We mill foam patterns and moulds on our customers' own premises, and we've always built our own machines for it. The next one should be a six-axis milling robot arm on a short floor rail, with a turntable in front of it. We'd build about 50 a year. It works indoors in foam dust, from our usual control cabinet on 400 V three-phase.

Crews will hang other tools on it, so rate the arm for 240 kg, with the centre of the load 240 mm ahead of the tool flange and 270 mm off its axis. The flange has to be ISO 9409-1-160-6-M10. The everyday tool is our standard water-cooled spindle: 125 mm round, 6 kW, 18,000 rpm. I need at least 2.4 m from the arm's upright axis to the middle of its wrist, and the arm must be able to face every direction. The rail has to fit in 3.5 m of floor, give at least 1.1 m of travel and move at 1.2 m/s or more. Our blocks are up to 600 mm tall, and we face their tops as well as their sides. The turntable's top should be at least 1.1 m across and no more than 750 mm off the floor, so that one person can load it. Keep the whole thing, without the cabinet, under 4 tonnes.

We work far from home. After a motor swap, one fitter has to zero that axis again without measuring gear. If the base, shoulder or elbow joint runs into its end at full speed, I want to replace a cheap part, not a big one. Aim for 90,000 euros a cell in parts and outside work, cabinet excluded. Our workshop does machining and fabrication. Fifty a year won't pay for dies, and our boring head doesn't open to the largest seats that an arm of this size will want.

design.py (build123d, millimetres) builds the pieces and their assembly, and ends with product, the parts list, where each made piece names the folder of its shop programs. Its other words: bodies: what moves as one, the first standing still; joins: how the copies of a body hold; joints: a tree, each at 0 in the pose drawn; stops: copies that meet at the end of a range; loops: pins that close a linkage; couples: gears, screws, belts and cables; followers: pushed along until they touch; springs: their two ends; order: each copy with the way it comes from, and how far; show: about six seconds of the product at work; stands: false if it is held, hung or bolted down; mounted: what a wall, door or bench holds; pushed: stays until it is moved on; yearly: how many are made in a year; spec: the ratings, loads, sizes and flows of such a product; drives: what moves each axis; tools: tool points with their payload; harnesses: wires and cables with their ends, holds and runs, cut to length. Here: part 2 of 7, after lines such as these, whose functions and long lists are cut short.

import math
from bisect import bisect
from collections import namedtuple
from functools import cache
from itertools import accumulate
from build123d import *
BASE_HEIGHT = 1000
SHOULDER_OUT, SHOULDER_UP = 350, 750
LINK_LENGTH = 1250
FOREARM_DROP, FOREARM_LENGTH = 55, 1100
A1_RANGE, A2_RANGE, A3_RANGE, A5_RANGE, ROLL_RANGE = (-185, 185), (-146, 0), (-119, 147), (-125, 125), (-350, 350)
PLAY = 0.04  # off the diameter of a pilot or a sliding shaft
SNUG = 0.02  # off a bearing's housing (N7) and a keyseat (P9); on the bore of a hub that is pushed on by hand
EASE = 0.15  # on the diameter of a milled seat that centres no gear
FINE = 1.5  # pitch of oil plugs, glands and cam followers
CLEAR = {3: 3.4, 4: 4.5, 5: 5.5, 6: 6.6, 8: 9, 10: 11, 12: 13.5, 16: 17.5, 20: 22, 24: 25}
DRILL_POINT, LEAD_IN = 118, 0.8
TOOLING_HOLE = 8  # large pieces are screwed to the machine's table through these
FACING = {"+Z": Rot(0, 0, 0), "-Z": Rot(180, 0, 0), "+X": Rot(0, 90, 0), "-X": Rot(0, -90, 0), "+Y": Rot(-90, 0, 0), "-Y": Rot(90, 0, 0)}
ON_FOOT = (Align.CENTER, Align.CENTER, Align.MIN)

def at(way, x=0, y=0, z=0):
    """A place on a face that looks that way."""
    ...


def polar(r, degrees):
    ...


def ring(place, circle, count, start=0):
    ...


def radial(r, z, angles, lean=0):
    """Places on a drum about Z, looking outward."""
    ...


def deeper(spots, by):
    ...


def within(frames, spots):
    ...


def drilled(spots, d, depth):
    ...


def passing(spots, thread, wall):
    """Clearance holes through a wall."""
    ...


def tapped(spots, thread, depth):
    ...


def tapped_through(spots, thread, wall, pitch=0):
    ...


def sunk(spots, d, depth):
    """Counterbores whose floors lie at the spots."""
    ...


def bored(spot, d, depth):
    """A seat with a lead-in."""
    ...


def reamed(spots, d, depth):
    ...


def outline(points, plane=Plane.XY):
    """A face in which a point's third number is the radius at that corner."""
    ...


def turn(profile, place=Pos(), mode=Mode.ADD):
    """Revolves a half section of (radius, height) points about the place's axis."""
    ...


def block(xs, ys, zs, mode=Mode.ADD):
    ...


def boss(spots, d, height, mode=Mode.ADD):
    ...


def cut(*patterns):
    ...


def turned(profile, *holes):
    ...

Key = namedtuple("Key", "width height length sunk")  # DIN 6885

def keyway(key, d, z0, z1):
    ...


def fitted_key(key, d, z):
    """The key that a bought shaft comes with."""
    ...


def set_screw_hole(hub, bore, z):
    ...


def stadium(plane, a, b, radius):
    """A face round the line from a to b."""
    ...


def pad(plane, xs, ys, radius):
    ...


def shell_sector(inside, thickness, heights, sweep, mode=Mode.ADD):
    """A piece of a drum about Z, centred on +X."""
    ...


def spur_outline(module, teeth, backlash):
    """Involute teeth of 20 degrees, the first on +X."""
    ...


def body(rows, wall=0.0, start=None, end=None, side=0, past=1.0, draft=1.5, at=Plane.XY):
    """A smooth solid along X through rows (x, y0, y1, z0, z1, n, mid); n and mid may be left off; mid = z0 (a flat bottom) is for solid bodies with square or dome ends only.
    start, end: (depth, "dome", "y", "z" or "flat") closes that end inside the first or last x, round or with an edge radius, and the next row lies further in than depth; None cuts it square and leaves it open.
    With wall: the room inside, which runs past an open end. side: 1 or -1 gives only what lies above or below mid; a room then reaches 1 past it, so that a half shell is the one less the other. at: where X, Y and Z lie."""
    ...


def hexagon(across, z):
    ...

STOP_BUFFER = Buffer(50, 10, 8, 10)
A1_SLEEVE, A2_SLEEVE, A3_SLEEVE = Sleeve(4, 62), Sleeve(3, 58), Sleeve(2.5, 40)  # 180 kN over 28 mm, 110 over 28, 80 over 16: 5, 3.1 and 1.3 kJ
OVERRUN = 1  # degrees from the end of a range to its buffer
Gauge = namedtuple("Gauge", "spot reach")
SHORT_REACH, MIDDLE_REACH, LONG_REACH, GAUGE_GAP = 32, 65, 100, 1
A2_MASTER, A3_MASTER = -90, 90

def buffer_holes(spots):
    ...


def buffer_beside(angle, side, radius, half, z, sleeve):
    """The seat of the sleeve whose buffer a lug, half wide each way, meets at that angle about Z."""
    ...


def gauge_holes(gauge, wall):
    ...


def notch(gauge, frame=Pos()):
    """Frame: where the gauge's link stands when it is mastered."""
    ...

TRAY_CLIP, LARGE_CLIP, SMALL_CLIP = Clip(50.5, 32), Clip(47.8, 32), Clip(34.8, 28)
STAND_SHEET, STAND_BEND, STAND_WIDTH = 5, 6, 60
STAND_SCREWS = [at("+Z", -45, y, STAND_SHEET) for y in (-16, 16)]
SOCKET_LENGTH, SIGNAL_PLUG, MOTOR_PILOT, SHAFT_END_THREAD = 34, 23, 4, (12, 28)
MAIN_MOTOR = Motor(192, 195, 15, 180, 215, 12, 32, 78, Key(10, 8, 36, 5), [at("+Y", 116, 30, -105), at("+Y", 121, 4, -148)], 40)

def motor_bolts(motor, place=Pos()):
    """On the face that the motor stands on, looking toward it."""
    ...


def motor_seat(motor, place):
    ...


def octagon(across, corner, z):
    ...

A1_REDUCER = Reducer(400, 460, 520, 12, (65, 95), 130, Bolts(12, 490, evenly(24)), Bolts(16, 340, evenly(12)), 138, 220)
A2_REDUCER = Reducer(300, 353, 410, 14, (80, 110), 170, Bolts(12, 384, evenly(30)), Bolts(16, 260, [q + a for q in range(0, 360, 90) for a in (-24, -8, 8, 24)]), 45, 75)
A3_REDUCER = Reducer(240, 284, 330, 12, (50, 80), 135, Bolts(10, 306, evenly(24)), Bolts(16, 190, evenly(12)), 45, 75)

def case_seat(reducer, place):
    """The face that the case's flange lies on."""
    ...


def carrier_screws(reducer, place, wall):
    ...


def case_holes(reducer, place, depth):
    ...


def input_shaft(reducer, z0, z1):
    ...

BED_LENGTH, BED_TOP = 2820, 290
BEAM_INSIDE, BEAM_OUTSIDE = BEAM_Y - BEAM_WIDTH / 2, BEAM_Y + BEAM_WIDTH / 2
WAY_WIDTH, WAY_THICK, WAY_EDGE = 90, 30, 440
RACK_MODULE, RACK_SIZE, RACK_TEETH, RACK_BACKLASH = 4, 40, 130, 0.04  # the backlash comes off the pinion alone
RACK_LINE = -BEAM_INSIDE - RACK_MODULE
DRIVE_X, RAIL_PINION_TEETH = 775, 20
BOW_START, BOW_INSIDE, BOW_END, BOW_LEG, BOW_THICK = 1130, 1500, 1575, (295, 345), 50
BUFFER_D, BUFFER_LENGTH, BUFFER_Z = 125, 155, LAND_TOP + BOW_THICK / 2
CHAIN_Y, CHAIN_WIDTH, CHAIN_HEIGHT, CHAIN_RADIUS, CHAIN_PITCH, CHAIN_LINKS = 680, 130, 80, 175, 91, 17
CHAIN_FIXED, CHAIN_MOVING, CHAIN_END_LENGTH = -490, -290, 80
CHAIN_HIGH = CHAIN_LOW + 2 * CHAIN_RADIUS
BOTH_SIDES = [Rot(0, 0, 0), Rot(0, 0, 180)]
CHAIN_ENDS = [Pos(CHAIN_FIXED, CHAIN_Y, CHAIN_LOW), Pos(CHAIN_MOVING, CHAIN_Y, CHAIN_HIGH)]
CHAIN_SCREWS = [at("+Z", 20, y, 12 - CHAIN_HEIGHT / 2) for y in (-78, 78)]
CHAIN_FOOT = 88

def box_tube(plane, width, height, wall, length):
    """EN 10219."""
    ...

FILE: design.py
def make_chain_end():
    """End bracket with its strain relief."""
    half, high = CHAIN_WIDTH / 2, CHAIN_HEIGHT / 2
    with BuildPart() as end:
        Box(CHAIN_END_LENGTH, CHAIN_WIDTH, CHAIN_HEIGHT)
        block((0, CHAIN_END_LENGTH / 2), (-CHAIN_FOOT, CHAIN_FOOT), (-high, 12 - high))
        for side in (-1, 1):
            block((side * 8, side * CHAIN_END_LENGTH), (9 - half, half - 9), (12 - high, high), Mode.SUBTRACT)
        boss(at("+X", -8), TRAY_CLIP.bore, 16, Mode.SUBTRACT)
        boss(deeper(CHAIN_SCREWS, 12), CLEAR[6], 12, Mode.SUBTRACT)
    return end.part


# ---------------------------------------------------------------- carriage

DECK_HALF_LENGTH, DECK_HALF_WIDTH, DECK_TOP, DECK_THICK, DECK_CORNER, DECK_OPENING = 500, 525, 490, 30, 22, 600
DECK_UNDER = DECK_TOP - DECK_THICK
WEB = 20
CHEEK_OUTSIDE, CHEEK_BOTTOM = 515, 320
END_PLATE_HALF, END_PLATE_BOTTOM, STRIKER_BOTTOM = 345, 360, 255
SHELF_END, SHELF_BACK, SHELF_TOP = 905, 290, 405
BLOCK_X, BLOCK_WIDTH, BLOCK_INSIDE, BLOCK_OUTSIDE, BLOCK_BOTTOM = 410, 130, 445, 525, 185
ROLLER_D, ROLLER_WIDTH, ROLLER_STUD, ROLLER_COLLAR, NUT_RECESS = 110, 36, 36, 4, 22
SIDE_ROLLER_D, SIDE_ROLLER_WIDTH, SIDE_ROLLER_STUD = 47, 24, 20
HOLDER_LENGTH, HOLDER_Z, HOLDER_ROOF = 90, (280, 350), 321
DRIVE_Y = RACK_LINE + RACK_MODULE * RAIL_PINION_TEETH / 2
GEARBOX_SIZE, GEARBOX_HEIGHT, GEARBOX_PILOT, GEARBOX_FOOT, GEARBOX_NECK, GEARBOX_AXIS = 240, 185, 160, 22, 165, 100
GEARBOX_SHAFT, GEARBOX_KEY = 40, Key(12, 8, 36, 5)
RAIL_TRAVEL = (DECK_HALF_LENGTH + BUFFER_LENGTH - BOW_INSIDE, BOW_INSIDE - BUFFER_LENGTH - SHELF_END)
RISER_BOLT_CIRCLE = 920
RISER_BOLT_ANGLES = [q + a for q in range(45, 360, 90) for a in (-7.5, 7.5)]
CAM_PLATE_X, CAM_PLATE_Z, CAM_PLATE_SHEET = (205, 330), (120, 425), 12


def riser_bolts(z):
    return [at("+Z", *polar(RISER_BOLT_CIRCLE / 2, a), z) for a in RISER_BOLT_ANGLES]


BLOCK_PLACES = [side * Pos(x, 0, 0) for side in BOTH_SIDES for x in (-BLOCK_X, BLOCK_X)]
HOLDER_X = BLOCK_X + BLOCK_WIDTH / 2 + HOLDER_LENGTH / 2
HOLDER_PLACES = [side * Pos(x, 0, 0) for side in BOTH_SIDES for x in (-HOLDER_X, HOLDER_X)]
BLOCK_SCREWS = [at("+Z", x, -485, DECK_TOP - 17) for x in (-42, 0, 42)]
ROLLER_SPOTS = [at("+Y", 0, -BLOCK_INSIDE, z) for z in (BED_TOP + WAY_THICK + ROLLER_D / 2, BED_TOP - ROLLER_D / 2)]
ROLLER_NUTS = [at("-Y", 0, NUT_RECESS - BLOCK_OUTSIDE, spot.position.Z) for spot in ROLLER_SPOTS]
SIDE_ROLLER_SPOT = at("-Z", 0, -WAY_EDGE - SIDE_ROLLER_D / 2, HOLDER_ROOF)
GEARBOX_PLACE = Pos(DRIVE_X, DRIVE_Y, SHELF_TOP)
GEARBOX_BOLTS = ring(Pos(0, 0, GEARBOX_FOOT), 280, 4, 45)
GEARBOX_MOTOR = at("-Y", 0, GEARBOX_NECK, GEARBOX_AXIS) * Rot(0, 0, 90)
CAM_PLATE_SCREWS = [at("-Y", x, -CHEEK_OUTSIDE - CAM_PLATE_SHEET, 400) for x in (235, 300)]


def holder_screws(way, x):
    return [at(way, x, -507, z) for z in (HOLDER_Z[0] + 17, HOLDER_Z[1] - 23)]


DECK_STAND = Pos(-SMALL_CLIP.height, 320, DECK_TOP)
DECK_TOOLING = drilled(ring(Pos(0, 0, DECK_TOP), 660, 4, 45), TOOLING_HOLE, DECK_THICK + 1)
DECK_HOLES = [tapped(within(DECK_STAND, deeper(STAND_SCREWS, STAND_SHEET)), 8, 14), tapped_through(riser_bolts(DECK_TOP), 24, DECK_THICK), sunk(within(BLOCK_PLACES, BLOCK_SCREWS), 26, 17), passing(within(BLOCK_PLACES, BLOCK_SCREWS), 16, DECK_THICK - 17)]


def make_deck():
    with BuildPart() as deck:
        with BuildSketch(Plane.XY.offset(DECK_UNDER)) as plan:
            Rectangle(2 * DECK_HALF_LENGTH, 2 * DECK_HALF_WIDTH)
            chamfer(plan.vertices(), DECK_CORNER)
            Circle(DECK_OPENING / 2, mode=Mode.SUBTRACT)
        extrude(amount=DECK_THICK)
        cut(DECK_TOOLING, *DECK_HOLES)
    return deck.part


CARRIER_Y, CARRIER_TOP = (460, CHAIN_Y + CHAIN_FOOT), CHAIN_HIGH - CHAIN_HEIGHT / 2
CHAIN_CARRIER_HOLES = [tapped(within(CHAIN_ENDS[1], deeper(CHAIN_SCREWS, 12)), 6, 12)]


def make_chain_carrier():
    """Tows the energy chain."""
    with BuildPart() as bar:
        block((CHAIN_MOVING - CHAIN_END_LENGTH / 2, CHAIN_MOVING + CHAIN_END_LENGTH / 2), CARRIER_Y, (DECK_TOP, CARRIER_TOP))
        cut(*CHAIN_CARRIER_HOLES)
    return bar.part


CHEEK_HALF = BLOCK_X - BLOCK_WIDTH / 2 - 1
CHEEK_HOLES = [tapped_through(deeper(CAM_PLATE_SCREWS, CAM_PLATE_SHEET) + [at("-Y", x, -CHEEK_OUTSIDE, 395) for x in (-290, -250, -190, -150, -40, 0, 60, 100)], 10, WEB)]


def make_cheek():
    with BuildPart() as cheek:
        block((-CHEEK_HALF, CHEEK_HALF), (-CHEEK_OUTSIDE, WEB - CHEEK_OUTSIDE), (CHEEK_BOTTOM, DECK_UNDER))
        cut(*CHEEK_HOLES)
    return cheek.part


def make_drive_end_plate():
    with BuildPart() as plate:
        block((DECK_HALF_LENGTH - WEB, DECK_HALF_LENGTH), (-END_PLATE_HALF, END_PLATE_HALF), (END_PLATE_BOTTOM, DECK_UNDER))
    return plate.part


def make_idle_end_plate():
    """Its tongue meets the far buffer."""
    half = [(END_PLATE_HALF, DECK_UNDER), (END_PLATE_HALF, END_PLATE_BOTTOM), (150, END_PLATE_BOTTOM, 20), (80, STRIKER_BOTTOM, 20)]
    with BuildPart() as plate:
        extrude(outline(half + [(-p[0], *p[1:]) for p in half[::-1]], Plane.YZ.offset(-DECK_HALF_LENGTH)), WEB)
    return plate.part


SHELF_TOOLING = drilled([at("+Z", x, y, SHELF_TOP) for x, y in ((560, -300), (560, 200), (850, 200))], TOOLING_HOLE, WEB + 1)
MESH_SETTING = 2  # the gearbox floats in its seat and bolt holes; two screws push it into mesh before it is bolted down
SHELF_HOLES = [bored(GEARBOX_PLACE, GEARBOX_PILOT + MESH_SETTING, WEB), tapped_through(within(GEARBOX_PLACE, deeper(GEARBOX_BOLTS, GEARBOX_FOOT)), 16, WEB)]


def make_shelf():
    with BuildPart() as shelf:
        block((DECK_HALF_LENGTH, SHELF_END), (-END_PLATE_HALF, SHELF_BACK), (SHELF_TOP - WEB, SHELF_TOP))
        cut(SHELF_TOOLING, *SHELF_HOLES)
    return shelf.part


MESH_BLOCK, MESH_GAP = (20, 25, 20), 6
MESH_BLOCKS = [GEARBOX_PLACE * Pos(x, GEARBOX_SIZE / 2 + MESH_GAP + MESH_BLOCK[1] / 2) for x in (-108, 108)]
MESH_THREAD = at("+Y", 0, MESH_BLOCK[1] / 2, MESH_BLOCK[2] / 2)
MESH_BLOCK_HOLES = [tapped_through([MESH_THREAD], 10, MESH_BLOCK[1])]


def make_mesh_block():
    with BuildPart() as part:
        Box(*MESH_BLOCK, align=ON_FOOT)
        cut(*MESH_BLOCK_HOLES)
    return part.part


def make_striker():
    with BuildPart() as plate:
        extrude(outline([(-270, SHELF_TOP - WEB), (-200, STRIKER_BOTTOM, 10), (220, STRIKER_BOTTOM, 10), (SHELF_BACK, SHELF_TOP - WEB)], Plane.YZ.offset(SHELF_END - WEB)), WEB)
    return plate.part


def make_shelf_rib():
    """Backs the striker."""
    under, end = SHELF_TOP - WEB, SHELF_END - WEB
    with BuildPart() as rib_plate:
        extrude(outline([(DECK_HALF_LENGTH, under), (DECK_HALF_LENGTH, END_PLATE_BOTTOM), (end, STRIKER_BOTTOM + 15), (end, under)], Plane.XZ), WEB / 2, both=True)
    return rib_plate.part


BLOCK_HOLES = [
    bored(deeper(ROLLER_NUTS, -NUT_RECESS), 84, NUT_RECESS),
    bored(ROLLER_SPOTS, ROLLER_STUD, BLOCK_OUTSIDE - BLOCK_INSIDE - NUT_RECESS + 1),
    tapped(deeper(BLOCK_SCREWS, DECK_THICK - 17), 16, 31),
    tapped(holder_screws("+X", BLOCK_WIDTH / 2) + holder_screws("-X", -BLOCK_WIDTH / 2), 16, 24),
]


def make_roller_block():
    with BuildPart() as part:
        block((-BLOCK_WIDTH / 2, BLOCK_WIDTH / 2), (-BLOCK_OUTSIDE, -BLOCK_INSIDE), (BLOCK_BOTTOM, DECK_UNDER))
        cut(*BLOCK_HOLES)
    return part.part


HOLDER_POCKET = 54
HOLDER_HOLES = [reamed([SIDE_ROLLER_SPOT], SIDE_ROLLER_STUD, HOLDER_Z[1] - HOLDER_ROOF + 2), passing(holder_screws("+X", HOLDER_LENGTH / 2), 16, HOLDER_LENGTH)]


def make_side_roller_holder():
    with BuildPart() as holder:
        block((-HOLDER_LENGTH / 2, HOLDER_LENGTH / 2), (-BLOCK_OUTSIDE, -BLOCK_INSIDE), HOLDER_Z)
        boss(SIDE_ROLLER_SPOT, HOLDER_POCKET, HOLDER_ROOF - HOLDER_Z[0], Mode.SUBTRACT)
        cut(*HOLDER_HOLES)
    return holder.part


def make_roller_stud(stud, width, length):
    """Stands on the face that it is drawn against, the tyre's side up."""
    race, top = 0.75 * stud, ROLLER_COLLAR + width
    with BuildPart() as pin:
        turn([(0, -length), (stud / 2, -length, 1.5), (stud / 2, 0), (race + 3, 0), (race + 3, ROLLER_COLLAR), (race, ROLLER_COLLAR), (race, top - 3), (race + 3, top - 3), (race + 3, top), (0, top)])
        extrude(hexagon(stud / 2, -length), 8, mode=Mode.SUBTRACT)
    return pin.part


def make_roller_tyre(stud, width, d):
    race, low, top = 0.75 * stud + PLAY / 2, ROLLER_COLLAR + PLAY, ROLLER_COLLAR + width
    with BuildPart() as tyre:
        turn([(race, low), (d / 2, low, 1.5), (d / 2, top, 1.5), (race + 3.5, top), (race + 3.5, top - 3 - PLAY), (race, top - 3 - PLAY)])
    return tyre.part


CAM_SCREW = at("-Y", 260, -CHEEK_OUTSIDE - CAM_PLATE_SHEET, 155)
RAIL_GAUGE = Gauge(CAM_SCREW, LONG_REACH)
POST_D, POST_LENGTH = 25, CHEEK_OUTSIDE + CAM_PLATE_SHEET - LONG_REACH - GAUGE_GAP - BEAM_OUTSIDE
POST_PLACE = CAM_SCREW * Pos(0, 0, -LONG_REACH - GAUGE_GAP - POST_LENGTH)
RAIL_NOTCH = notch(RAIL_GAUGE, POST_PLACE.inverse())


def make_gauge_post():
    """Stands on the front beam with the rail's notch."""
    with BuildPart() as post:
        boss(Pos(), POST_D, POST_LENGTH)
        cut(RAIL_NOTCH)
    return post.part


def make_gauge_plate():
    """Carries the rail's gauge cartridge."""
    with BuildPart() as plate:
        extrude(pad(Plane.XZ.offset(CHEEK_OUTSIDE), CAM_PLATE_X, CAM_PLATE_Z, 4), CAM_PLATE_SHEET)
        cut(passing(CAM_PLATE_SCREWS, 10, CAM_PLATE_SHEET), tapped_through([CAM_SCREW], 12, CAM_PLATE_SHEET))
    return plate.part


PINION_UNDER = BED_TOP + 2 - SHELF_TOP
OUTPUT_END = at("-Z", z=PINION_UNDER + 1)
GEARBOX_OUTPUT = [(0, PINION_UNDER + 1), (GEARBOX_SHAFT / 2, PINION_UNDER + 1, 1), (GEARBOX_SHAFT / 2, PINION_UNDER + RACK_SIZE), (30, PINION_UNDER + RACK_SIZE), (30, 30), (70, 30), (70, 60.9), (0, 60.9)]


def make_rail_gearbox():
    half = GEARBOX_SIZE / 2
    with BuildPart() as case:
        extrude(octagon(GEARBOX_SIZE, 6, 0), GEARBOX_HEIGHT)
        extrude(pad(Plane.XY, (-half - 9, half + 9), (-half - 9, half), 4), GEARBOX_FOOT / 2)  # sole plate
        extrude(pad(Plane.XZ.offset(half), (-28, 2), (72, 124), 3), 1)  # pad of the rating plate
        for spot in GEARBOX_BOLTS:
            with Locations(spot):
                Box(56, 56, GEARBOX_HEIGHT - 2 * GEARBOX_FOOT, align=ON_FOOT, mode=Mode.SUBTRACT)
        turn([(0, GEARBOX_HEIGHT), (115, GEARBOX_HEIGHT), (115, GEARBOX_HEIGHT + 14, 3), (0, GEARBOX_HEIGHT + 14)])
        turn([(0, -45), (GEARBOX_PILOT / 2 - PLAY / 2, -45, 15), (GEARBOX_PILOT / 2 - PLAY / 2, 0), (0, 0)])
        boss(GEARBOX_MOTOR, 150, GEARBOX_NECK - GEARBOX_SIZE / 2 + 10)
        extrude(GEARBOX_MOTOR * octagon(MAIN_MOTOR.frame, 12, 0), 28)
        boss(deeper(GEARBOX_BOLTS, GEARBOX_FOOT), CLEAR[16], GEARBOX_FOOT, Mode.SUBTRACT)
        boss(deeper(motor_bolts(MAIN_MOTOR, GEARBOX_MOTOR), 28), MAIN_MOTOR.thread, 28, Mode.SUBTRACT)
        cut(motor_seat(MAIN_MOTOR, GEARBOX_MOTOR))
        boss(Pos(0, 0, -45), 60 + PLAY, 80, Mode.SUBTRACT)
        boss(Pos(0, 0, 30 - PLAY), 141, 32, Mode.SUBTRACT)
        boss(GEARBOX_MOTOR, 50 + PLAY, 95, Mode.SUBTRACT)
        boss(GEARBOX_MOTOR * Pos(0, 0, 90 - PLAY), 79, 20 + 2 * PLAY, Mode.SUBTRACT)
    return case.part


def make_rail_gearbox_output():
    with BuildPart() as shaft:
        turn(GEARBOX_OUTPUT)
        fitted_key(GEARBOX_KEY, GEARBOX_SHAFT, PINION_UNDER + RACK_SIZE / 2)
        boss(deeper([OUTPUT_END], 36), 16, 36, Mode.SUBTRACT)  # DIN 332-DR M16
    return shaft.part


def make_rail_gearbox_input():
    with BuildPart() as shaft:
        turn([(0, 6), (25, 6), (25, 90), (39, 90), (39, 110), (0, 110)])
        boss(Pos(), MAIN_MOTOR.shaft, MAIN_MOTOR.reach + 2, Mode.SUBTRACT)
        keyway(MAIN_MOTOR.key, MAIN_MOTOR.shaft, 0, MAIN_MOTOR.reach + 2)
    return shaft.part


def gear_blank(module, teeth, shaft, width, hub=0, length=0):
    bore, tips = (shaft + SNUG) / 2, module * (teeth / 2 + 1)
    return [(bore, 0, LEAD_IN), (tips, 0), (tips, width), *([(hub / 2, width), (hub / 2, length)] if hub else []), (bore, length or width, LEAD_IN)]


def pinion(module, teeth, backlash, width, shaft, key, length):
    extrude(spur_outline(module, teeth, backlash), width)
    cut(bored([at("+Z", z=length), at("-Z")], shaft + SNUG, length / 2 + 1))
    keyway(key, shaft, 0, length)


def make_rail_pinion():
    with BuildPart() as gear:
        pinion(RACK_MODULE, RAIL_PINION_TEETH, RACK_BACKLASH, RACK_SIZE, GEARBOX_SHAFT, GEARBOX_KEY, RACK_SIZE)
    return gear.part


# ---------------------------------------------------------------- riser

RISER_D, RISER_WALL, RISER_FLANGE_D, RISER_FLANGE_BORE, RISER_FLANGE_THICK = 800, 12, 1020, 740, 30
DRUM_HEIGHT = BASE_HEIGHT - DECK_TOP - 2 * RISER_FLANGE_THICK
RISER_FOOT_HOLES = [passing(riser_bolts(RISER_FLANGE_THICK), 24, RISER_FLANGE_THICK)]
RISER_HEAD_HOLES = [tapped_through(riser_bolts(RISER_FLANGE_THICK), 24, RISER_FLANGE_THICK)]


RISER_PORT = drilled(radial(RISER_D / 2, 82, (0,)), 50, 2 * RISER_WALL)  # for the spindle's conduit


def make_riser_drum():
    with BuildPart() as drum:
        shell_sector(RISER_D / 2 - RISER_WALL, RISER_WALL, (0, DRUM_HEIGHT), 360)
        cut(RISER_PORT)
    return drum.part


def riser_flange(holes):
    with BuildPart() as flange:
        with BuildSketch():
            Circle(RISER_FLANGE_D / 2)
            Circle(RISER_FLANGE_BORE / 2, mode=Mode.SUBTRACT)
        extrude(amount=RISER_FLANGE_THICK)
        cut(*holes)
    return flange.part


def make_riser_foot():
    return riser_flange(RISER_FOOT_HOLES)


def make_riser_head():
    return riser_flange(RISER_HEAD_HOLES)


# ---------------------------------------------------------------- base: z = 0 on its face, +X the arm's zero

BASE_R, BASE_FLAT, BASE_FLANGE, BASE_PAD = 495, 460, 35, 500
PEDESTAL_TOP, PEDESTAL_UNDER, A1_FACE = 170, 140, 165
WEB_TOP, WEB_UNDER = 30, 4  # floor of the cable loop's trough; with the conical pedestal it carries the 49 kN m of an emergency stop

BASE_PROFILE = [(414, 0), (BASE_R, 0), (BASE_R - 1, 32), (442, 92), (435, 92), (427, 124), (414, 124), (410, WEB_TOP, 30), (284, WEB_TOP, 6), (222, 132), (220, PEDESTAL_TOP), (62, PEDESTAL_TOP),
                (60, PEDESTAL_UNDER), (191, PEDESTAL_UNDER, 5), (270, WEB_UNDER, 10), (412, WEB_UNDER)]
BASE_RELIEF = [(423, -1), (450, -1), (448, 56, 8), (433, 74, 4), (424, 74, 4)]  # cored out of the flange from below, so that the trough's wall is smooth
CONE_FOOT, CONE_TOP, CONE_SHEET, CONE_SEAM = (434.5, 94.5), (383, 300), 2, 2  # inside
CONE_LEAN = math.degrees(math.atan((CONE_FOOT[0] - CONE_TOP[0]) / (CONE_TOP[1] - CONE_FOOT[1])))


def on_cone(z, angles):
    return deeper(radial(CONE_FOOT[0] - (z - CONE_FOOT[1]) * math.tan(math.radians(CONE_LEAN)), z, angles, CONE_LEAN), -CONE_SHEET)


CONE_SCREWS = on_cone(108, range(30, 360, 60))
CENTRE_TUBE_D, CENTRE_SEAL = 110, (110, 140, 12)
A1_PLACE = Pos(0, 0, A1_FACE)
A1_CARRIER_SCREWS = carrier_screws(A1_REDUCER, A1_PLACE, A1_FACE - PEDESTAL_UNDER - 2)
BASE_BOX_SCREWS = [at("-X", -BASE_PAD, y, z) for y in (-90, 90) for z in (35, 70)]
LOOP_R, LOOP_START, LOOP_LENGTH, CABLE_INLET = 318, 226, 1670, 160  # with A1 at zero, both clips of the loop stand at that angle
BASE_CLIP = Rot(0, 0, LOOP_START) * Pos(LOOP_R, 0, WEB_TOP) * Rot(0, 0, 90)
# A fence in the trough keeps the loop on its circle, under the column's channel
FENCE_R, FENCE_SHEET, FENCE_TOP, FENCE_SWEEP, FENCE_FOOT = 353, 2, 304, 224, (26, 4)
FENCE_PLACE = Rot(0, 0, LOOP_START + 8 + FENCE_SWEEP / 2)
FENCE_SCREWS = [Pos(*polar(FENCE_R + 16, a), WEB_TOP + FENCE_FOOT[1]) for a in (-100, -50, 0, 50, 100)]
BASE_EARTH = radial(BASE_R - 0.5, 16, [205])[0]
BASE_TOOLING = drilled(ring(Pos(0, 0, WEB_TOP), 740, 8), TOOLING_HOLE, WEB_TOP - WEB_UNDER + 2)
BASE_SEATS = [bored(Pos(0, 0, PEDESTAL_TOP), A1_REDUCER.carrier, PEDESTAL_TOP - A1_FACE), bored(A1_PLACE, *CENTRE_SEAL[1:])]
BASE_BOLTS, SOCKET_ROOM = riser_bolts(BASE_FLANGE - 2), 56
# A1 drains through its carrier and along the pedestal's top
DRAIN_ANGLE, DRAIN_R, DRAIN_Z, PEDESTAL_R = 60, 98, 152.5, 222
A1_DRAIN, A1_SUMP = radial(PEDESTAL_R, DRAIN_Z, [DRAIN_ANGLE]), Pos(*polar(DRAIN_R, DRAIN_ANGLE))
# A1 goes further than one turn, so its stop is a rocker: a lug of the column tips it over, until a foot lands on a buffer
ROCKER_ANGLE, ROCKER_R, ROCKER_Z, ROCKER_THICK, ROCKER_LEAN, ROCKER_FOOT = 138, 266, 126, 30, 26, 150
ROCKER_HORN, ROCKER_HEAD, ROCKER_CHEEK = 182, 22, 28  # the round head stands so far from the pivot, which lies in two cheeks
A1_LUG_R, A1_LUG_HALF = 293, 25
ROCKER_PIVOT = Rot(0, 0, ROCKER_ANGLE) * Plane.YZ.offset(ROCKER_R).location * Pos(0, ROCKER_Z)
PIVOT_D, PIVOT_LENGTH, PIVOT_THREAD, ROCKER_FLOAT = 25, 80, (20, 27), 1
A1_BUFFERS = [Rot(0, 0, ROCKER_ANGLE) * Pos(ROCKER_R + ROCKER_THICK / 2, side * ROCKER_FOOT, WEB_TOP) for side in (-1, 1)]
PIVOT_HEAD = ROCKER_PIVOT * Pos(0, 0, ROCKER_THICK + ROCKER_FLOAT + ROCKER_CHEEK)
BASE_HOLES = [
    sunk(BASE_BOLTS, SOCKET_ROOM, 3), passing(BASE_BOLTS, 24, BASE_FLANGE),
    sunk(A1_CARRIER_SCREWS, 30, 2), passing(A1_CARRIER_SCREWS, 16, A1_FACE - PEDESTAL_UNDER),
    drilled(ring(Pos(0, 0, BASE_FLANGE), RISER_BOLT_CIRCLE, 1), 20, BASE_FLANGE + 1),
    tapped(deeper(CONE_SCREWS, CONE_SHEET) + within(FENCE_PLACE, deeper(FENCE_SCREWS, FENCE_FOOT[1])), 6, 12), tapped([*BASE_BOX_SCREWS, BASE_CLIP, BASE_EARTH], 8, 18),
    tapped_through(A1_DRAIN, 16, 9, FINE), drilled(A1_DRAIN, 10, PEDESTAL_R - DRAIN_R + 4), drilled([A1_PLACE * A1_SUMP], 10, A1_FACE - DRAIN_Z),
    reamed([PIVOT_HEAD], PIVOT_D, PIVOT_LENGTH), tapped(deeper([PIVOT_HEAD], PIVOT_LENGTH), PIVOT_THREAD[0], PIVOT_THREAD[1] + 4), buffer_holes(A1_BUFFERS),
]


def base_reliefs():
    with BuildPart() as reliefs:
        for angle in (q + a for q in range(0, 360, 90) for a in (-29, 7)):
            revolve(Rot(0, 0, angle) * outline(BASE_RELIEF, Plane.XZ), Axis.Z, 22)
        extrude(pad(Plane.XY.offset(-1), (28 - BASE_PAD, -424), (-105, 105), 10), 73)
    return reliefs.part


def base_casting():
    with BuildPart() as base:
        turn(BASE_PROFILE)
        for side in BOTH_SIDES:
            extrude(side * outline([(BASE_FLAT, -1), (520, -1), (520, 95), (BASE_FLAT - 3, 95)], Plane.YZ), 250, both=True, mode=Mode.SUBTRACT)
        for angle, half in ((45, 98), (135, 98), (225, 98), (315, 98), (0, 30)):
            floor, mouth = Plane.XY.offset(BASE_FLANGE), Plane.XY.offset(93)
            loft([Rot(0, 0, angle) * pad(floor, (420, 560), (-half, half), 25), Rot(0, 0, angle) * pad(mouth, (418, 560), (-half - 5, half + 5), 25)], mode=Mode.SUBTRACT)
        turn([(413, BASE_FLANGE - 5), (436.5, BASE_FLANGE - 5), (435, 92), (427, 124), (414, 124)])
        loft([pad(Plane.XY, (-BASE_PAD, -440), (-125, 125), 8), pad(Plane.XY.offset(88), (-BASE_PAD, -440), (-121, 121), 8)])
        for spot in riser_bolts(BASE_FLANGE):
            turn([(0, 0), (SOCKET_ROOM / 2 + 1, 0), (SOCKET_ROOM / 2 + 3, 95), (0, 95)], spot, Mode.SUBTRACT)
        outer = ROCKER_R + ROCKER_THICK + ROCKER_FLOAT
        cheek = [(-62, WEB_TOP - 2), (62, WEB_TOP - 2), (30, ROCKER_Z + 36, 24), (-30, ROCKER_Z + 36, 24)]
        extrude(Rot(0, 0, ROCKER_ANGLE) * outline(cheek, Plane.YZ.offset(outer)), ROCKER_CHEEK)
        extrude(Rot(0, 0, ROCKER_ANGLE) * outline([(ROCKER_R - ROCKER_FLOAT, WEB_TOP), (ROCKER_R - ROCKER_FLOAT, ROCKER_Z + 36, 6), (200, ROCKER_Z + 36), (200, 135)], Plane.XZ), 36, both=True)
        boss(deeper([PIVOT_HEAD], -80), 42, 40, Mode.SUBTRACT)  # the pivot goes in through this notch, under the cone
        add(base_reliefs(), mode=Mode.SUBTRACT)
    return base.part


def make_base():
    with BuildPart() as base:
        add(base_casting())
        cut(BASE_TOOLING, *BASE_SEATS, *BASE_HOLES)
    return base.part


ROCKER_HOLES = [reamed([Pos(0, 0, ROCKER_THICK)], PIVOT_D, ROCKER_THICK + 2)]


def make_stop_rocker():
    sole = WEB_TOP + A1_SLEEVE.length + STOP_BUFFER.height - ROCKER_Z
    toe = [(*tuple((Rot(0, 0, ROCKER_LEAN) * Pos(ROCKER_FOOT + 22, y)).position)[:2], 6) for y in (sole, sole + 28)]
    half = [*toe, (46, 92, 25), (ROCKER_HEAD - 4, ROCKER_HORN - 26, 30), (ROCKER_HEAD - 4, ROCKER_HORN)]
    heel = (0, sole / math.cos(math.radians(ROCKER_LEAN)), 20)
    with BuildPart() as rocker:
        with BuildSketch():
            add(outline([heel, *half, *((-x, *rest) for x, *rest in half[::-1])]))
            with Locations((0, ROCKER_HORN)):
                Circle(ROCKER_HEAD)
        extrude(amount=ROCKER_THICK)
        cut(*ROCKER_HOLES)
    return rocker.part


def make_rocker_screw():
    """ISO 7379."""
    r, (thread, length) = (PIVOT_D - PLAY) / 2, PIVOT_THREAD
    with BuildPart() as screw:
        turn([(0, -PIVOT_LENGTH - length), (thread / 2, -PIVOT_LENGTH - length, 1), (thread / 2, -PIVOT_LENGTH), (r, -PIVOT_LENGTH), (r, 0), (18, 0), (18, 16, 1.5), (0, 16)])
        extrude(hexagon(12, 16), -10, mode=Mode.SUBTRACT)
    return screw.part


def make_loop_fence():
    with BuildPart() as fence:
        shell_sector(FENCE_R, FENCE_SHEET, (WEB_TOP + FENCE_FOOT[1], FENCE_TOP), FENCE_SWEEP)
    return fence.part


def make_fence_foot():
    width, thickness = FENCE_FOOT
    with BuildPart() as foot:
        shell_sector(FENCE_R, width, (WEB_TOP, WEB_TOP + thickness), FENCE_SWEEP)
        cut(passing(FENCE_SCREWS, 6, thickness))
    return foot.part


CONE_INLET = drilled(on_cone(CABLE_INLET, [180]), 50, 20)


def cone_holes(side):
    return [passing([spot for spot in CONE_SCREWS if side * spot.position.Y > 0], 6, CONE_SHEET), CONE_INLET]


def cone_half(side):
    """Each half comes off sideways and lays the cable loop open."""
    out, up = polar(CONE_SHEET, CONE_LEAN)
    with BuildPart() as cone:
        revolve(outline([CONE_TOP, CONE_FOOT, *((r + out, z + up) for r, z in (CONE_FOOT, CONE_TOP))], Plane.XZ), Axis.Z)
        cut(*cone_holes(side))
        split(bisect_by=Plane((0, side * CONE_SEAM / 2, 0), z_dir=(0, side, 0)))
    return cone.part


def make_left_cone():
    return cone_half(1)


def make_right_cone():
    return cone_half(-1)


# ---------------------------------------------------------------- rotating column, in the base's coordinates

FOOT_R, FOOT_UNDER, FOOT_TOP = 375, 320, 400
A1_FLANGE = A1_FACE + A1_REDUCER.flange[1]
FOOT_PROFILE = [(0, FOOT_TOP), (FOOT_R - 3, FOOT_TOP, 8), (FOOT_R, FOOT_UNDER), (355, FOOT_UNDER), (355, 385, 8), (248, 385, 8), (248, 305), (264, 295), (264, A1_FLANGE), (226, A1_FLANGE), (226, 372, 10), (0, 372)]
BARREL_R, BARREL_EDGE, MOUTH_R, RECESS_R = 222, -20, 170, 198
COLUMN_FLANK, FLANK_THICK = 275, 26
A2_FACE, MAIN_MOTOR_FACE = 20, 50
HEAD_ROWS = [(10, 221, 366), (100, 221, 354), (190, 219, 312), (240, 212, 272), (COLUMN_FLANK - 1, 198, 238)]  # y, radius, toe on the foot
NECK_ROOM = [(FOOT_TOP - 12, 335, 245, 34, 240), (525, 420, 385, 38, 214), (560, 370, 385, 44, 214), (680, 275, 262, 62, 228)]  # height, front inside and outside, sides
FLANK_OUTLINE = [(235, 390), (300, 800), (262, 926), (205, 895, 150), (20, 715, 420), (-235, 640, 400), (-335, 628, 25), (-345, 470, 40), (-235, 390)]
FLANK_COVE = [(COLUMN_FLANK - 5, FOOT_TOP - 5), (COLUMN_FLANK + 24, FOOT_TOP - 5), (COLUMN_FLANK + 24, FOOT_TOP), (COLUMN_FLANK, FOOT_TOP, 22), (COLUMN_FLANK, FOOT_TOP + 24), (COLUMN_FLANK - 5, FOOT_TOP + 24)]
TRUNNION, BALANCER_Y, EAR_GAP, EAR_THICK, EAR_BOSS, TRUNNION_PIN = (-340, 660), -292, 324, 34, 84, 35
A1_MODULE, A1_PINION_TEETH, A1_GEAR_TEETH, A1_GEAR_WIDTH, A1_GEAR_Z, A1_BACKLASH = 2.5, 24, 116, 25, 324, 0.12
SKIRT_R, SKIRT_BORE, SKIRT_SHEET = 450, FENCE_R, 10
GUARD_Y, GUARD_SWEEP, GUARD_SHEET = (-68, 6), 74, 3
POCKET_PLATE_X, POCKET_PLATE_Z, POCKET_PLATE_THICK = (-155, 295), (425, 605), 10
POCKET_X, POCKET_SIZE, POCKET_WALL, POCKET_ENDS = -85, (120, 100), 6, (-240, 295)

SHOULDER = at("+Y", SHOULDER_OUT, 0, SHOULDER_UP)
A1_MOTOR = at("-Z", -A1_MODULE * (A1_PINION_TEETH + A1_GEAR_TEETH) / 2, 0, FOOT_TOP + 2) * Rot(0, 0, -90)
A2_PLACE = at("-Y", SHOULDER_OUT, A2_FACE, SHOULDER_UP)
A2_MOTOR = at("-Y", SHOULDER_OUT, MAIN_MOTOR_FACE, SHOULDER_UP) * Rot(0, 0, 180)
MOTOR_THREAD_DEPTH = 21  # the holes stay blind over the A1 oil room and behind the A2 carrier's seat
INPUT_SEAL = (45, 62, 8)
A2_SEAL = at("-Y", SHOULDER_OUT, A2_FACE, SHOULDER_UP)
A2_CARRIER_SCREWS = carrier_screws(A2_REDUCER, A2_PLACE, MAIN_MOTOR_FACE - A2_FACE)
SKIRT_SCREWS = ring(at("-Z", z=FOOT_UNDER - SKIRT_SHEET), 729, 8, 22.5)
TUBE_SCREWS = ring(Pos(0, 0, FOOT_TOP + 10), 132, 4, 45)
GUARD_SCREWS = within(SHOULDER, radial(BARREL_R + GUARD_SHEET, -7, (6, GUARD_SWEEP / 2 + 6)))
POCKET_SCREWS = [at("+Y", x, COLUMN_FLANK + POCKET_PLATE_THICK, 463) for x in (-115, 50, 215)]
EAR_FACES = [at(way, TRUNNION[0], BALANCER_Y + side * (EAR_GAP / 2 + EAR_THICK), TRUNNION[1]) for way, side in (("+Y", 1), ("-Y", -1))]
PIN_SCREWS = ring(Pos(0, 0, 8), 56, 3, 30)
COLUMN_PLUGS = [at("+Z", -20, -195, FOOT_TOP - 1)]
PAD_TOP, OUTER_WALL = FOOT_TOP + 4, BALANCER_Y - EAR_GAP / 2 - EAR_THICK + 4
# A cored box ties the balancer's ears to each other and to the hub: at 33 kN their axis skews by 0.06 degrees, which the yoke's side float takes up
EAR_BOX = [(-384, FOOT_TOP - 6), (-384, PAD_TOP), (-372, PAD_TOP, 10), (-372, 490, 20), (-150, 490, 70), (-62, FOOT_TOP + 2, 50), (-40, FOOT_TOP - 1), (-40, FOOT_TOP - 6)]
EAR_BOX_ROOM = [(-360, FOOT_TOP + 1, 10), (-360, 479, 10), (-155, 479, 58), (-80, FOOT_TOP + 1, 10)]
EAR_BOX_PRINTS, INNER_EAR = [(-300, -340), (-200, -400)], 16
POCKET_SIDES = [Pos(), Pos(2 * POCKET_X, COLUMN_FLANK + OUTER_WALL) * Rot(0, 0, 180)]
CABLE_SLOT = [polar(318, a) for a in (176, 156)]
COLUMN_CLIPS = [Rot(0, 0, LOOP_START) * at("-Z", LOOP_R, 0, 385) * Rot(0, 0, 90), Pos(-205, 205, FOOT_TOP) * Rot(0, 0, 18), Pos(75, 115, FOOT_TOP) * Rot(0, 0, -70)]
COLUMN_STANDS = [Pos(0, -78, PAD_TOP) * Rot(0, 0, 90), Pos(75, -400, PAD_TOP)]
LOOP_LEAN = 25  # the A2 cable loop leans out, clear of the balancer
# A horn under the shoulder carries the buffers that the link's lugs meet, and the A2 gauge
LINK_LUGS, LUG_TIP, LUG_HALF, LUG_HEIGHT = (-42, 90), 276, 18, 54  # degrees from the link
HORN_Y, HORN_THICK, HORN_INSIDE, HORN_OUTSIDE, A2_BUFFER_R = -117, 50, 224, 276, 250
A2_BUFFERS = [SHOULDER * buffer_beside(lug + end + side * OVERRUN, side, A2_BUFFER_R, LUG_HALF, HORN_Y, A2_SLEEVE) for lug, end, side in zip(LINK_LUGS, A2_RANGE, (-1, 1))]
A1_GAUGE = Gauge(Pos(55, -168, A1_FACE + A1_REDUCER.height + GAUGE_GAP + LONG_REACH), LONG_REACH)
A2_GAUGE = Gauge(SHOULDER * radial(216 + GAUGE_GAP + LONG_REACH, HORN_Y, [136])[0], LONG_REACH)
LIFTING_EYE = Pos(345, 72, SHOULDER_UP + RECESS_R + 32)  # for an M24 eye bolt
FLANK_BOSSES = [at("+Y", x, COLUMN_FLANK + 3, 632) for x in (-64, 85)]
CROWN_BOSSES = [Pos(204, 200, 932), Pos(-275, COLUMN_FLANK - 16, 645)]
SKIRT_CLIPS = [Rot(0, 0, a) * Pos(418, 0, FOOT_UNDER) * Rot(0, 0, 90) for a in (140, 95, 50, 8, -32)]
SKIRT_STAND = Rot(0, 0, -62) * Pos(412, 0, FOOT_UNDER) * Rot(0, 0, 86)
FOOT_TOOLING = drilled([Pos(*polar(320, a), FOOT_TOP) for a in (75, 90, 105, 130, 187, 268, 298, 320)], TOOLING_HOLE, 16)
FLANK_TOOLING = drilled([at("+Y", x, COLUMN_FLANK, z) for x, z in ((-135, 590), (-135, 525), (-25, 590), (-25, 525), (85, 590), (85, 525))], TOOLING_HOLE, FLANK_THICK + 1)
COLUMN_SEATS = [
    bored(case_seat(A1_REDUCER, A1_PLACE), A1_REDUCER.body, 37),
    motor_seat(MAIN_MOTOR, A1_MOTOR), bored(A1_MOTOR * at("-Z", z=MOTOR_PILOT + 0.5), 80, 27), bored(Pos(0, 0, FOOT_TOP + 2), CENTRE_TUBE_D + EASE, 31),
    bored(A2_PLACE * Pos(0, 0, 6), A2_REDUCER.carrier, 6), bored(A2_SEAL, *INPUT_SEAL[1:]), bored(A2_SEAL * Pos(0, 0, -INPUT_SEAL[2]), 52, 20),
    motor_seat(MAIN_MOTOR, A2_MOTOR),
]
COLUMN_HOLES = [
    case_holes(A1_REDUCER, A1_PLACE, 24)[1], tapped(motor_bolts(MAIN_MOTOR, A1_MOTOR), 12, MOTOR_THREAD_DEPTH), tapped(deeper(TUBE_SCREWS, 8), 6, 14),
    passing(A2_CARRIER_SCREWS, 16, MAIN_MOTOR_FACE - A2_FACE), tapped(motor_bolts(MAIN_MOTOR, A2_MOTOR), 12, MOTOR_THREAD_DEPTH),
    tapped(deeper(SKIRT_SCREWS, SKIRT_SHEET), 6, 14), tapped(deeper(GUARD_SCREWS, GUARD_SHEET), 6, 12),
    tapped_through(within(POCKET_SIDES, deeper(POCKET_SCREWS, POCKET_PLATE_THICK)), 16, FLANK_THICK + 2), tapped(within(EAR_FACES, deeper(PIN_SCREWS, 8)), 6, 15),
    drilled(EAR_FACES, TRUNNION_PIN, EAR_THICK + 1), sunk(COLUMN_PLUGS, 26, 1), tapped_through(COLUMN_PLUGS, 16, 27, FINE), tapped_through(COLUMN_CLIPS, 8, 15), tapped(within(COLUMN_STANDS, deeper(STAND_SCREWS, STAND_SHEET)), 8, 14), buffer_holes(A2_BUFFERS),
    sunk([A1_GAUGE.spot], 36, 4), *gauge_holes(A1_GAUGE, 24), *gauge_holes(A2_GAUGE, 93), tapped_through([LIFTING_EYE], 24, 32), tapped(FLANK_BOSSES, 12, 18), tapped(CROWN_BOSSES, 8, 12),
]


def horn_outline():
    rear, front = ([(p.X, p.Z) for p in ((spot * Pos(r - A2_BUFFER_R, 0)).position for r in (HORN_INSIDE - 2, HORN_OUTSIDE))] for spot in A2_BUFFERS)
    with BuildSketch(Plane.XZ.offset(-HORN_Y), mode=Mode.PRIVATE) as horn:
        add(outline([*rear, (145, 500, 60), (145, FOOT_TOP - 6), (300, FOOT_TOP - 6), (front[1][0], FOOT_TOP + 25, 30), *front[::-1]]))
        with Locations((SHOULDER_OUT, SHOULDER_UP)):
            Circle(HORN_INSIDE, mode=Mode.SUBTRACT)
    return horn.sketch


def head_section(y, radius, toe):
    """The shoulder barrel on its neck."""
    round_it = [(SHOULDER_OUT + dx, y, SHOULDER_UP + dz) for dx, dz in (polar(radius, a) for a in (-38, 80, 190))]
    front, back = (toe, y, FOOT_TOP - 10), (130, y, FOOT_TOP - 10)
    waist = ((round_it[0][0] + toe) / 2 - 8, y, (round_it[0][2] + FOOT_TOP) / 2)
    return Face(Wire([Edge.make_three_point_arc(*round_it), Edge.make_line(round_it[2], back), Edge.make_line(back, front), Edge.make_three_point_arc(front, waist, round_it[0])]))


@cache
def column_casting():
    x, z = TRUNNION
    crown = [(x + 30, z + 55, 50), (x - 55, z + 55, 45), (x - 80, 390)]
    ears = [[(x + 240, 390), (x + 190, 478), *crown], [(115, 390), (115, 505, 25), (x + 170, 505, 60), *crown]]
    sweep_in = outline([(215, COLUMN_FLANK + 2), (600, 172), (600, 300), (215, 300)], Plane.XY.offset(FOOT_TOP - 20))  # the face sweeps in toward the front
    with BuildPart() as column:
        loft([head_section(*row) for row in HEAD_ROWS])
        extrude(sweep_in, 620, mode=Mode.SUBTRACT)
        fillet(column.faces().sort_by_distance((SHOULDER_OUT + 100, COLUMN_FLANK, SHOULDER_UP))[0].edges().filter_by(GeomType.BSPLINE), 18)
        boss(SHOULDER * Pos(0, 0, BARREL_EDGE), 2 * BARREL_R, HEAD_ROWS[0][0] - BARREL_EDGE)
        extrude(outline(FLANK_OUTLINE, Plane.XZ.offset(-COLUMN_FLANK)), FLANK_THICK)
        extrude(sweep_in, 620, mode=Mode.SUBTRACT)
        turn([(0, MAIN_MOTOR_FACE), (160, MAIN_MOTOR_FACE), (164, MAIN_MOTOR_FACE - 8), (RECESS_R, MAIN_MOTOR_FACE - 8, 8), (RECESS_R, 150), (MOUTH_R, 185), (MOUTH_R, 300), (0, 300)], SHOULDER, Mode.SUBTRACT)
        turn([(0, A2_FACE - 6), (RECESS_R, A2_FACE - 6, 6), (RECESS_R + 2, BARREL_EDGE), (0, BARREL_EDGE)], SHOULDER, Mode.SUBTRACT)
        loft([outline([(100, y0, 25), (x0, y0, 25), (x1, y1, 25), (100, y1, 25)], Plane.XY.offset(height)) for height, x0, x1, y0, y1 in NECK_ROOM], ruled=True, mode=Mode.SUBTRACT)
        turn(FOOT_PROFILE)
        extrude(outline(FLANK_COVE, Plane.YZ), 212, both=True)
        flank = [(240, A1_LUG_HALF + 12), (258, A1_LUG_HALF + 12), (265, A1_LUG_HALF, 6), (A1_LUG_R, A1_LUG_HALF, 2)]
        extrude(Rot(0, 0, ROCKER_ANGLE + 180) * outline(flank + [(r, -y, *rest) for r, y, *rest in flank[::-1]], Plane.XY.offset(A1_FLANGE + 23)), 32)  # the lug that tips the rocker
        tooth = [(-9, A1_FLANGE + 3), (9, A1_FLANGE + 3), (A1_LUG_HALF, A1_FLANGE + 23), (-A1_LUG_HALF, A1_FLANGE + 23)]
        extrude(Rot(0, 0, ROCKER_ANGLE + 180) * outline(tooth, Plane.YZ.offset(A1_LUG_R - 2)), -36)
        extrude(stadium(Plane.XY.offset(FOOT_TOP), *CABLE_SLOT, 25), -20, mode=Mode.SUBTRACT)
        extrude(pad(Plane.XY.offset(FOOT_TOP - 28), (-278, 80), (-100, 100), 15), 30)  # pad of the A1 motor
        extrude(outline([(x - 82, OUTER_WALL + 1, 6), (117, OUTER_WALL + 1, 6), (117, -330, 6), (x + 262, -330, 20), (x + 262, -100), (x - 82, -100, 6)], Plane.XY.offset(PAD_TOP)), -18)  # bed of the balancer
        extrude(pad(Plane.XY.offset(PAD_TOP), (-36, 36), (-152, -76), 6), -10)
        extrude(horn_outline(), HORN_THICK / 2, both=True)
        boss(deeper([A2_GAUGE.spot], 40), 34, 40)
        boss(deeper(FLANK_BOSSES, 8), 46, 8)
        boss(deeper(CROWN_BOSSES, 36), 30, 36)
        extrude(outline(EAR_BOX, Plane.XZ.offset(100)), -OUTER_WALL - 110)
        extrude(outline(EAR_BOX_ROOM, Plane.XZ.offset(-BALANCER_Y)), EAR_GAP / 2 + 2, both=True, mode=Mode.SUBTRACT)
        boss([at("-Z", *spot, PAD_TOP) for spot in EAR_BOX_PRINTS], 70, 20, Mode.SUBTRACT)
        for face, side, ear, plate in zip(EAR_FACES, (1, -1), ears, (INNER_EAR, EAR_THICK - 6)):
            extrude(outline(ear, Plane.XZ.offset(-BALANCER_Y - side * (EAR_GAP / 2 + 2))), -side * plate)
            boss(face * Pos(0, 0, -EAR_THICK), EAR_BOSS, EAR_THICK)
        extrude(pad(Plane.XY.offset(SHOULDER_UP + RECESS_R + 6), (290, 400), (15, 130), 12), 26)  # lifting pad
    return column.part


def make_column():
    with BuildPart() as column:
        add(column_casting())
        cut(FOOT_TOOLING, FLANK_TOOLING, *COLUMN_SEATS, *COLUMN_HOLES)
    return column.part


def make_cable_plate():
    with BuildPart() as plate:
        with BuildSketch(Plane.XY.offset(FOOT_UNDER - SKIRT_SHEET)):
            Circle(SKIRT_R)
            Circle(SKIRT_BORE, mode=Mode.SUBTRACT)
        extrude(amount=SKIRT_SHEET)
        cut(*SKIRT_HOLES)
    return plate.part


SKIRT_HOLES = [passing(SKIRT_SCREWS, 6, SKIRT_SHEET), tapped_through(SKIRT_CLIPS + within(SKIRT_STAND, deeper(STAND_SCREWS, STAND_SHEET)), 8, SKIRT_SHEET)]
CENTRE_TUBE = [(50, PEDESTAL_UNDER + 2, 1.5), (CENTRE_TUBE_D / 2 - PLAY / 2, PEDESTAL_UNDER + 2, 1.5), (CENTRE_TUBE_D / 2 - PLAY / 2, FOOT_TOP + 2), (74, FOOT_TOP + 2), (74, FOOT_TOP + 10, 1), (50, FOOT_TOP + 10, 3)]
CENTRE_TUBE_HOLES = [passing(TUBE_SCREWS, 6, 8)]


def make_centre_tube():
    """Keeps the oil from the cable way through A1."""
    return turned(CENTRE_TUBE, *CENTRE_TUBE_HOLES)


A1_GEAR_BORE, A1_GEAR_WEB, A1_GEAR_RIM = 140, 14, 128
A1_GEAR_SCREWS = ring(Pos(0, 0, A1_GEAR_WEB), 165, 6)
A1_GEAR_HOLES = [passing(A1_GEAR_SCREWS, 8, A1_GEAR_WEB)]


def make_a1_gear():
    with BuildPart() as gear:
        extrude(spur_outline(A1_MODULE, A1_GEAR_TEETH, A1_BACKLASH), A1_GEAR_WIDTH)
        boss(Pos(0, 0, A1_GEAR_WEB), 2 * A1_GEAR_RIM, A1_GEAR_WIDTH, Mode.SUBTRACT)
        cut(bored(at("-Z"), A1_GEAR_BORE, A1_GEAR_WIDTH), *A1_GEAR_HOLES)
    return gear.part


A1_PINION_WIDTH, A1_PINION_HUB, A1_PINION_LENGTH, A1_PINION_SCREW = 27, 50, 40, 33.5
PINION_WASHER = (13.5, 44, 4)
A1_PINION_HOLE = set_screw_hole(A1_PINION_HUB, MAIN_MOTOR.shaft, A1_PINION_SCREW)


def make_a1_pinion():
    with BuildPart() as gear:
        boss(Pos(), A1_PINION_HUB, A1_PINION_LENGTH)
        pinion(A1_MODULE, A1_PINION_TEETH, A1_BACKLASH, A1_PINION_WIDTH, MAIN_MOTOR.shaft, MAIN_MOTOR.key, A1_PINION_LENGTH)
        cut(A1_PINION_HOLE)
    return gear.part


def make_a1_input():
    face = A1_GEAR_Z - A1_FACE
    with BuildPart() as sleeve:
        input_shaft(A1_REDUCER, 20, face)
        turn([(0, face - 22), (95, face - 22), (95, face), (A1_GEAR_BORE / 2 - PLAY / 2, face), (A1_GEAR_BORE / 2 - PLAY / 2, face + 10, 1), (0, face + 10)])
        boss(Pos(), CENTRE_TUBE_D + 8, face + 10, Mode.SUBTRACT)
        boss(deeper(A1_GEAR_SCREWS, A1_GEAR_WEB + 22 - face), 8, 22, Mode.SUBTRACT)
    return sleeve.part


GUARD_HOLES = [passing(within(SHOULDER.inverse(), GUARD_SCREWS), 6, GUARD_SHEET)]


def make_shoulder_guard():
    with BuildPart() as guard:
        with BuildSketch(Plane.XZ):
            with Locations((BARREL_R, GUARD_Y[0])):
                Rectangle(GUARD_SHEET, GUARD_Y[1] - GUARD_Y[0], align=Align.MIN)
        revolve(axis=Axis.Z, revolution_arc=GUARD_SWEEP)
        cut(*GUARD_HOLES)
    return guard.part


def make_pocket_plate():
    with BuildPart() as plate:
        extrude(pad(Plane.XZ.offset(-COLUMN_FLANK), POCKET_PLATE_X, POCKET_PLATE_Z, 14), -POCKET_PLATE_THICK)
        cut(passing(POCKET_SCREWS, 16, POCKET_PLATE_THICK))
    return plate.part


POCKET_PLACE = Plane.YZ.offset(POCKET_ENDS[0]).location * Pos(COLUMN_FLANK + POCKET_PLATE_THICK + POCKET_SIZE[0] / 2, POCKET_PLATE_Z[1] - POCKET_SIZE[1] / 2)


def make_fork_pocket():
    """Open at both ends; the pair takes a truck's tines from the front or the rear."""
    with BuildPart() as pocket:
        box_tube(Plane.XY, *POCKET_SIZE, POCKET_WALL, POCKET_ENDS[1] - POCKET_ENDS[0])
    return pocket.part


# ---------------------------------------------------------------- link arm: X from A2 to A3, Y to its front, Z along A2 toward the column

LINK_PARTING, LINK_WALL, LINK_BACK = -232, 18, -345
LINK_ROWS = [(*row, (6, 4.5), LINK_PARTING) for row in (
    (-235, -232, 234, -255, -125), (60, -222, 234, -256, -125), (150, -168, 233, -288, -127), (250, -120, 231, -334, -132), (350, -110, 228, LINK_BACK, -140),
    (670, -108, 205, LINK_BACK, -166), (1040, -122, 162, -342, -196), (1200, -140, 147, -336, -208), (1395, -143, 145, -335, -208))]
HUB_R, HUB_FACE, ELBOW_BOSS_R, A3_FACE = 215, A2_FACE - A2_REDUCER.flange[1], 132, -200
CRANK, CRANK_FACE, CRANK_PIN, CRANK_BOSS, CRANK_FLANGE = (0, -177), -258, 50, 100, 6
CABLE_WINDOWS, WINDOW_LENGTH, WINDOW_WIDTH = ((420, 38), (900, 22)), 130, 70
LINK_A2 = at("-Z", z=A2_FACE)
LINK_A3 = Pos(LINK_LENGTH, 0, A3_FACE)
CRANK_SPOT = at("-Z", *CRANK, CRANK_FACE)
CRANK_SCREWS = ring(Pos(0, 0, CRANK_FLANGE), 76, 6)
A3_CARRIER_SCREWS = carrier_screws(A3_REDUCER, LINK_A3, 70)
A3_WASHER, M8_WASHER = (17, 30, 3), (8.4, 16, 1.6)  # 300 HV: they spread the screws' load on the castings
LINK_BOSSES = [at("-Z", x, y, LINK_BACK - 6) for x in (520, 665) for y in (-35, 110)]
LINK_CLIPS = [at("-Z", x, y, LINK_BACK - 6) for x, y in ((290, 38), (1030, 22))]
LINK_CONDUIT_CLIPS = [*LINK_BOSSES[1::2], at("-Z", 960, 95, LINK_BACK - 6)]
LINK_PADS = LINK_BOSSES + LINK_CLIPS + LINK_CONDUIT_CLIPS[2:]
LINK_PLUGS = [at("-Z", -70, 60, -253)]
LINK_DRAINS = [at("-Z", 50, -70, -256), LINK_A3 * at("-Z", z=-34)]  # the second plugs of A2 and A3
# The forearm's buffers meet a block on the link, which also holds the A3 gauge
ELBOW_STOP_R, ELBOW_STOP_HALF, ELBOW_STOP_Z = (172, A3_REDUCER.rim / 2 + GAUGE_GAP + MIDDLE_REACH), 28, (-176, -124)
A3_GAUGE = Gauge(at("-X", LINK_LENGTH - ELBOW_STOP_R[1], 0, -139), MIDDLE_REACH)
# A crash folds the elbow 7.4 degrees past its stop. Even there the wrist's belt case turns through a hollow in the link's front edge
A3_CRASH = 8
FOLDED_WRIST = Pos(LINK_LENGTH, 0, 0) * Rot(0, 0, A3_RANGE[1] + OVERRUN + A3_CRASH) * FACING["-Y"] * at("+X", FOREARM_LENGTH, 0, -FOREARM_DROP)
HOLLOW_R, HOLLOW_LENGTH, HOLLOW_RAMP, HOLLOW_BLEND, HOLLOW_EDGE = 210, 300, 120, 150, 20  # about A4, and back from the wrist centre
INNER_PAD = Pos(925, 66, -180)
PAD_SCREWS = ring(INNER_PAD, 24, 2)
LINK_TOOLING = drilled([*(Pos(*polar(LUG_TIP - 14, a), HUB_FACE - 2) for a in LINK_LUGS), Pos(*CABLE_WINDOWS[1], -175)], TOOLING_HOLE, LUG_HEIGHT + 2)
LINK_SEATS = [case_holes(A2_REDUCER, LINK_A2, 0)[0], bored(LINK_A3 * Pos(0, 0, 4), A3_REDUCER.carrier, 4), bored(CRANK_SPOT, CRANK_PIN, 80)]

LINK_HOLES = [
    case_holes(A2_REDUCER, LINK_A2, 29)[1], sunk(A3_CARRIER_SCREWS, A3_WASHER[1] + 2, 70), passing(A3_CARRIER_SCREWS, 16, 70),
    tapped(LINK_PADS, 8, 12), sunk(LINK_PLUGS, 26, 4), tapped_through(LINK_PLUGS, 16, 22, FINE),
    tapped_through(LINK_DRAINS, 16, 34, FINE), tapped(within(CRANK_SPOT, deeper(CRANK_SCREWS, CRANK_FLANGE)), 6, 16), tapped(PAD_SCREWS, 6, 10),
    *gauge_holes(A3_GAUGE, ELBOW_STOP_R[1] - ELBOW_STOP_R[0]), notch(A2_GAUGE, (SHOULDER * Rot(0, 0, A2_MASTER)).inverse()),
]


def lug_section(angle, side, z, more=0):
    """A striker of A2: filleted under its face, and backed by a ramp."""
    face, tip = LUG_HALF + more, LUG_TIP + more
    points = [(190, face + 12), (212, face + 12), (222, face, 10), (tip, face, 4), (tip, -face, 14), (180 + more, -72 - more)]
    return Rot(0, 0, angle) * outline([(r, side * y, *rest) for r, y, *rest in points], Plane.XY.offset(z))


def elbow_stop_section(z, more=0):
    half = ELBOW_STOP_HALF + more
    return pad(Plane.XY.offset(z), (LINK_LENGTH - ELBOW_STOP_R[1] - more, LINK_LENGTH - ELBOW_STOP_R[0] + more), (-half, half), 4 + more)


def wrist_hollow(more=0):
    r, end = HOLLOW_R + more, -HOLLOW_LENGTH - HOLLOW_RAMP
    section = outline([(0, 0), (r, 0), (r, -HOLLOW_LENGTH, HOLLOW_BLEND + more), (r - HOLLOW_RAMP / 2, end), (0, end)], Plane.XZ)
    revolve(FOLDED_WRIST * section, Axis.Z.located(FOLDED_WRIST), mode=Mode.SUBTRACT)


@cache
def link_skin():
    with BuildPart() as link:
        add(body(LINK_ROWS, start=(232, "z"), end=(144, "z"), draft=3))
        wrist_hollow()
        fillet(link.edges(Select.LAST).filter_by(GeomType.BSPLINE), HOLLOW_EDGE)
        turn([(0, LINK_PARTING), (HUB_R + 4, LINK_PARTING), (HUB_R, HUB_FACE), (0, HUB_FACE)])
        turn([(0, -30), (ELBOW_BOSS_R + 1, -30), (ELBOW_BOSS_R, 4), (0, 4)], LINK_A3)
        turn([(0, -24), (CRANK_BOSS / 2 + 2, -24), (CRANK_BOSS / 2, 0), (0, 0)], CRANK_SPOT)
        loft([elbow_stop_section(-210, 22), elbow_stop_section(ELBOW_STOP_Z[0], 4)])
        extrude(elbow_stop_section(ELBOW_STOP_Z[0]), ELBOW_STOP_Z[1] - ELBOW_STOP_Z[0])
        loft([INNER_PAD * stadium(Plane.XY.offset(z), (-12, 0), (12, 0), radius) for z, radius in ((-16, 18), (0, 14))])
        for spot in LINK_PADS:
            turn([(0, -24), (24, -24), (17, 0), (0, 0)], spot)
        for lug in zip(LINK_LUGS, (-1, 1)):
            loft([lug_section(*lug, HUB_FACE - 2 - LUG_HEIGHT, 0.1), lug_section(*lug, HUB_FACE - 2, -0.9)])
        turn([(0, HUB_FACE + 1), (172, HUB_FACE + 1), (170, -151), (132, -151), (126, LINK_PARTING, 12), (0, LINK_PARTING)], mode=Mode.SUBTRACT)  # oil room
        turn([(0, -34), (68, -34, 8), (74, -140), (0, -140)], LINK_A3, Mode.SUBTRACT)
    return link.part
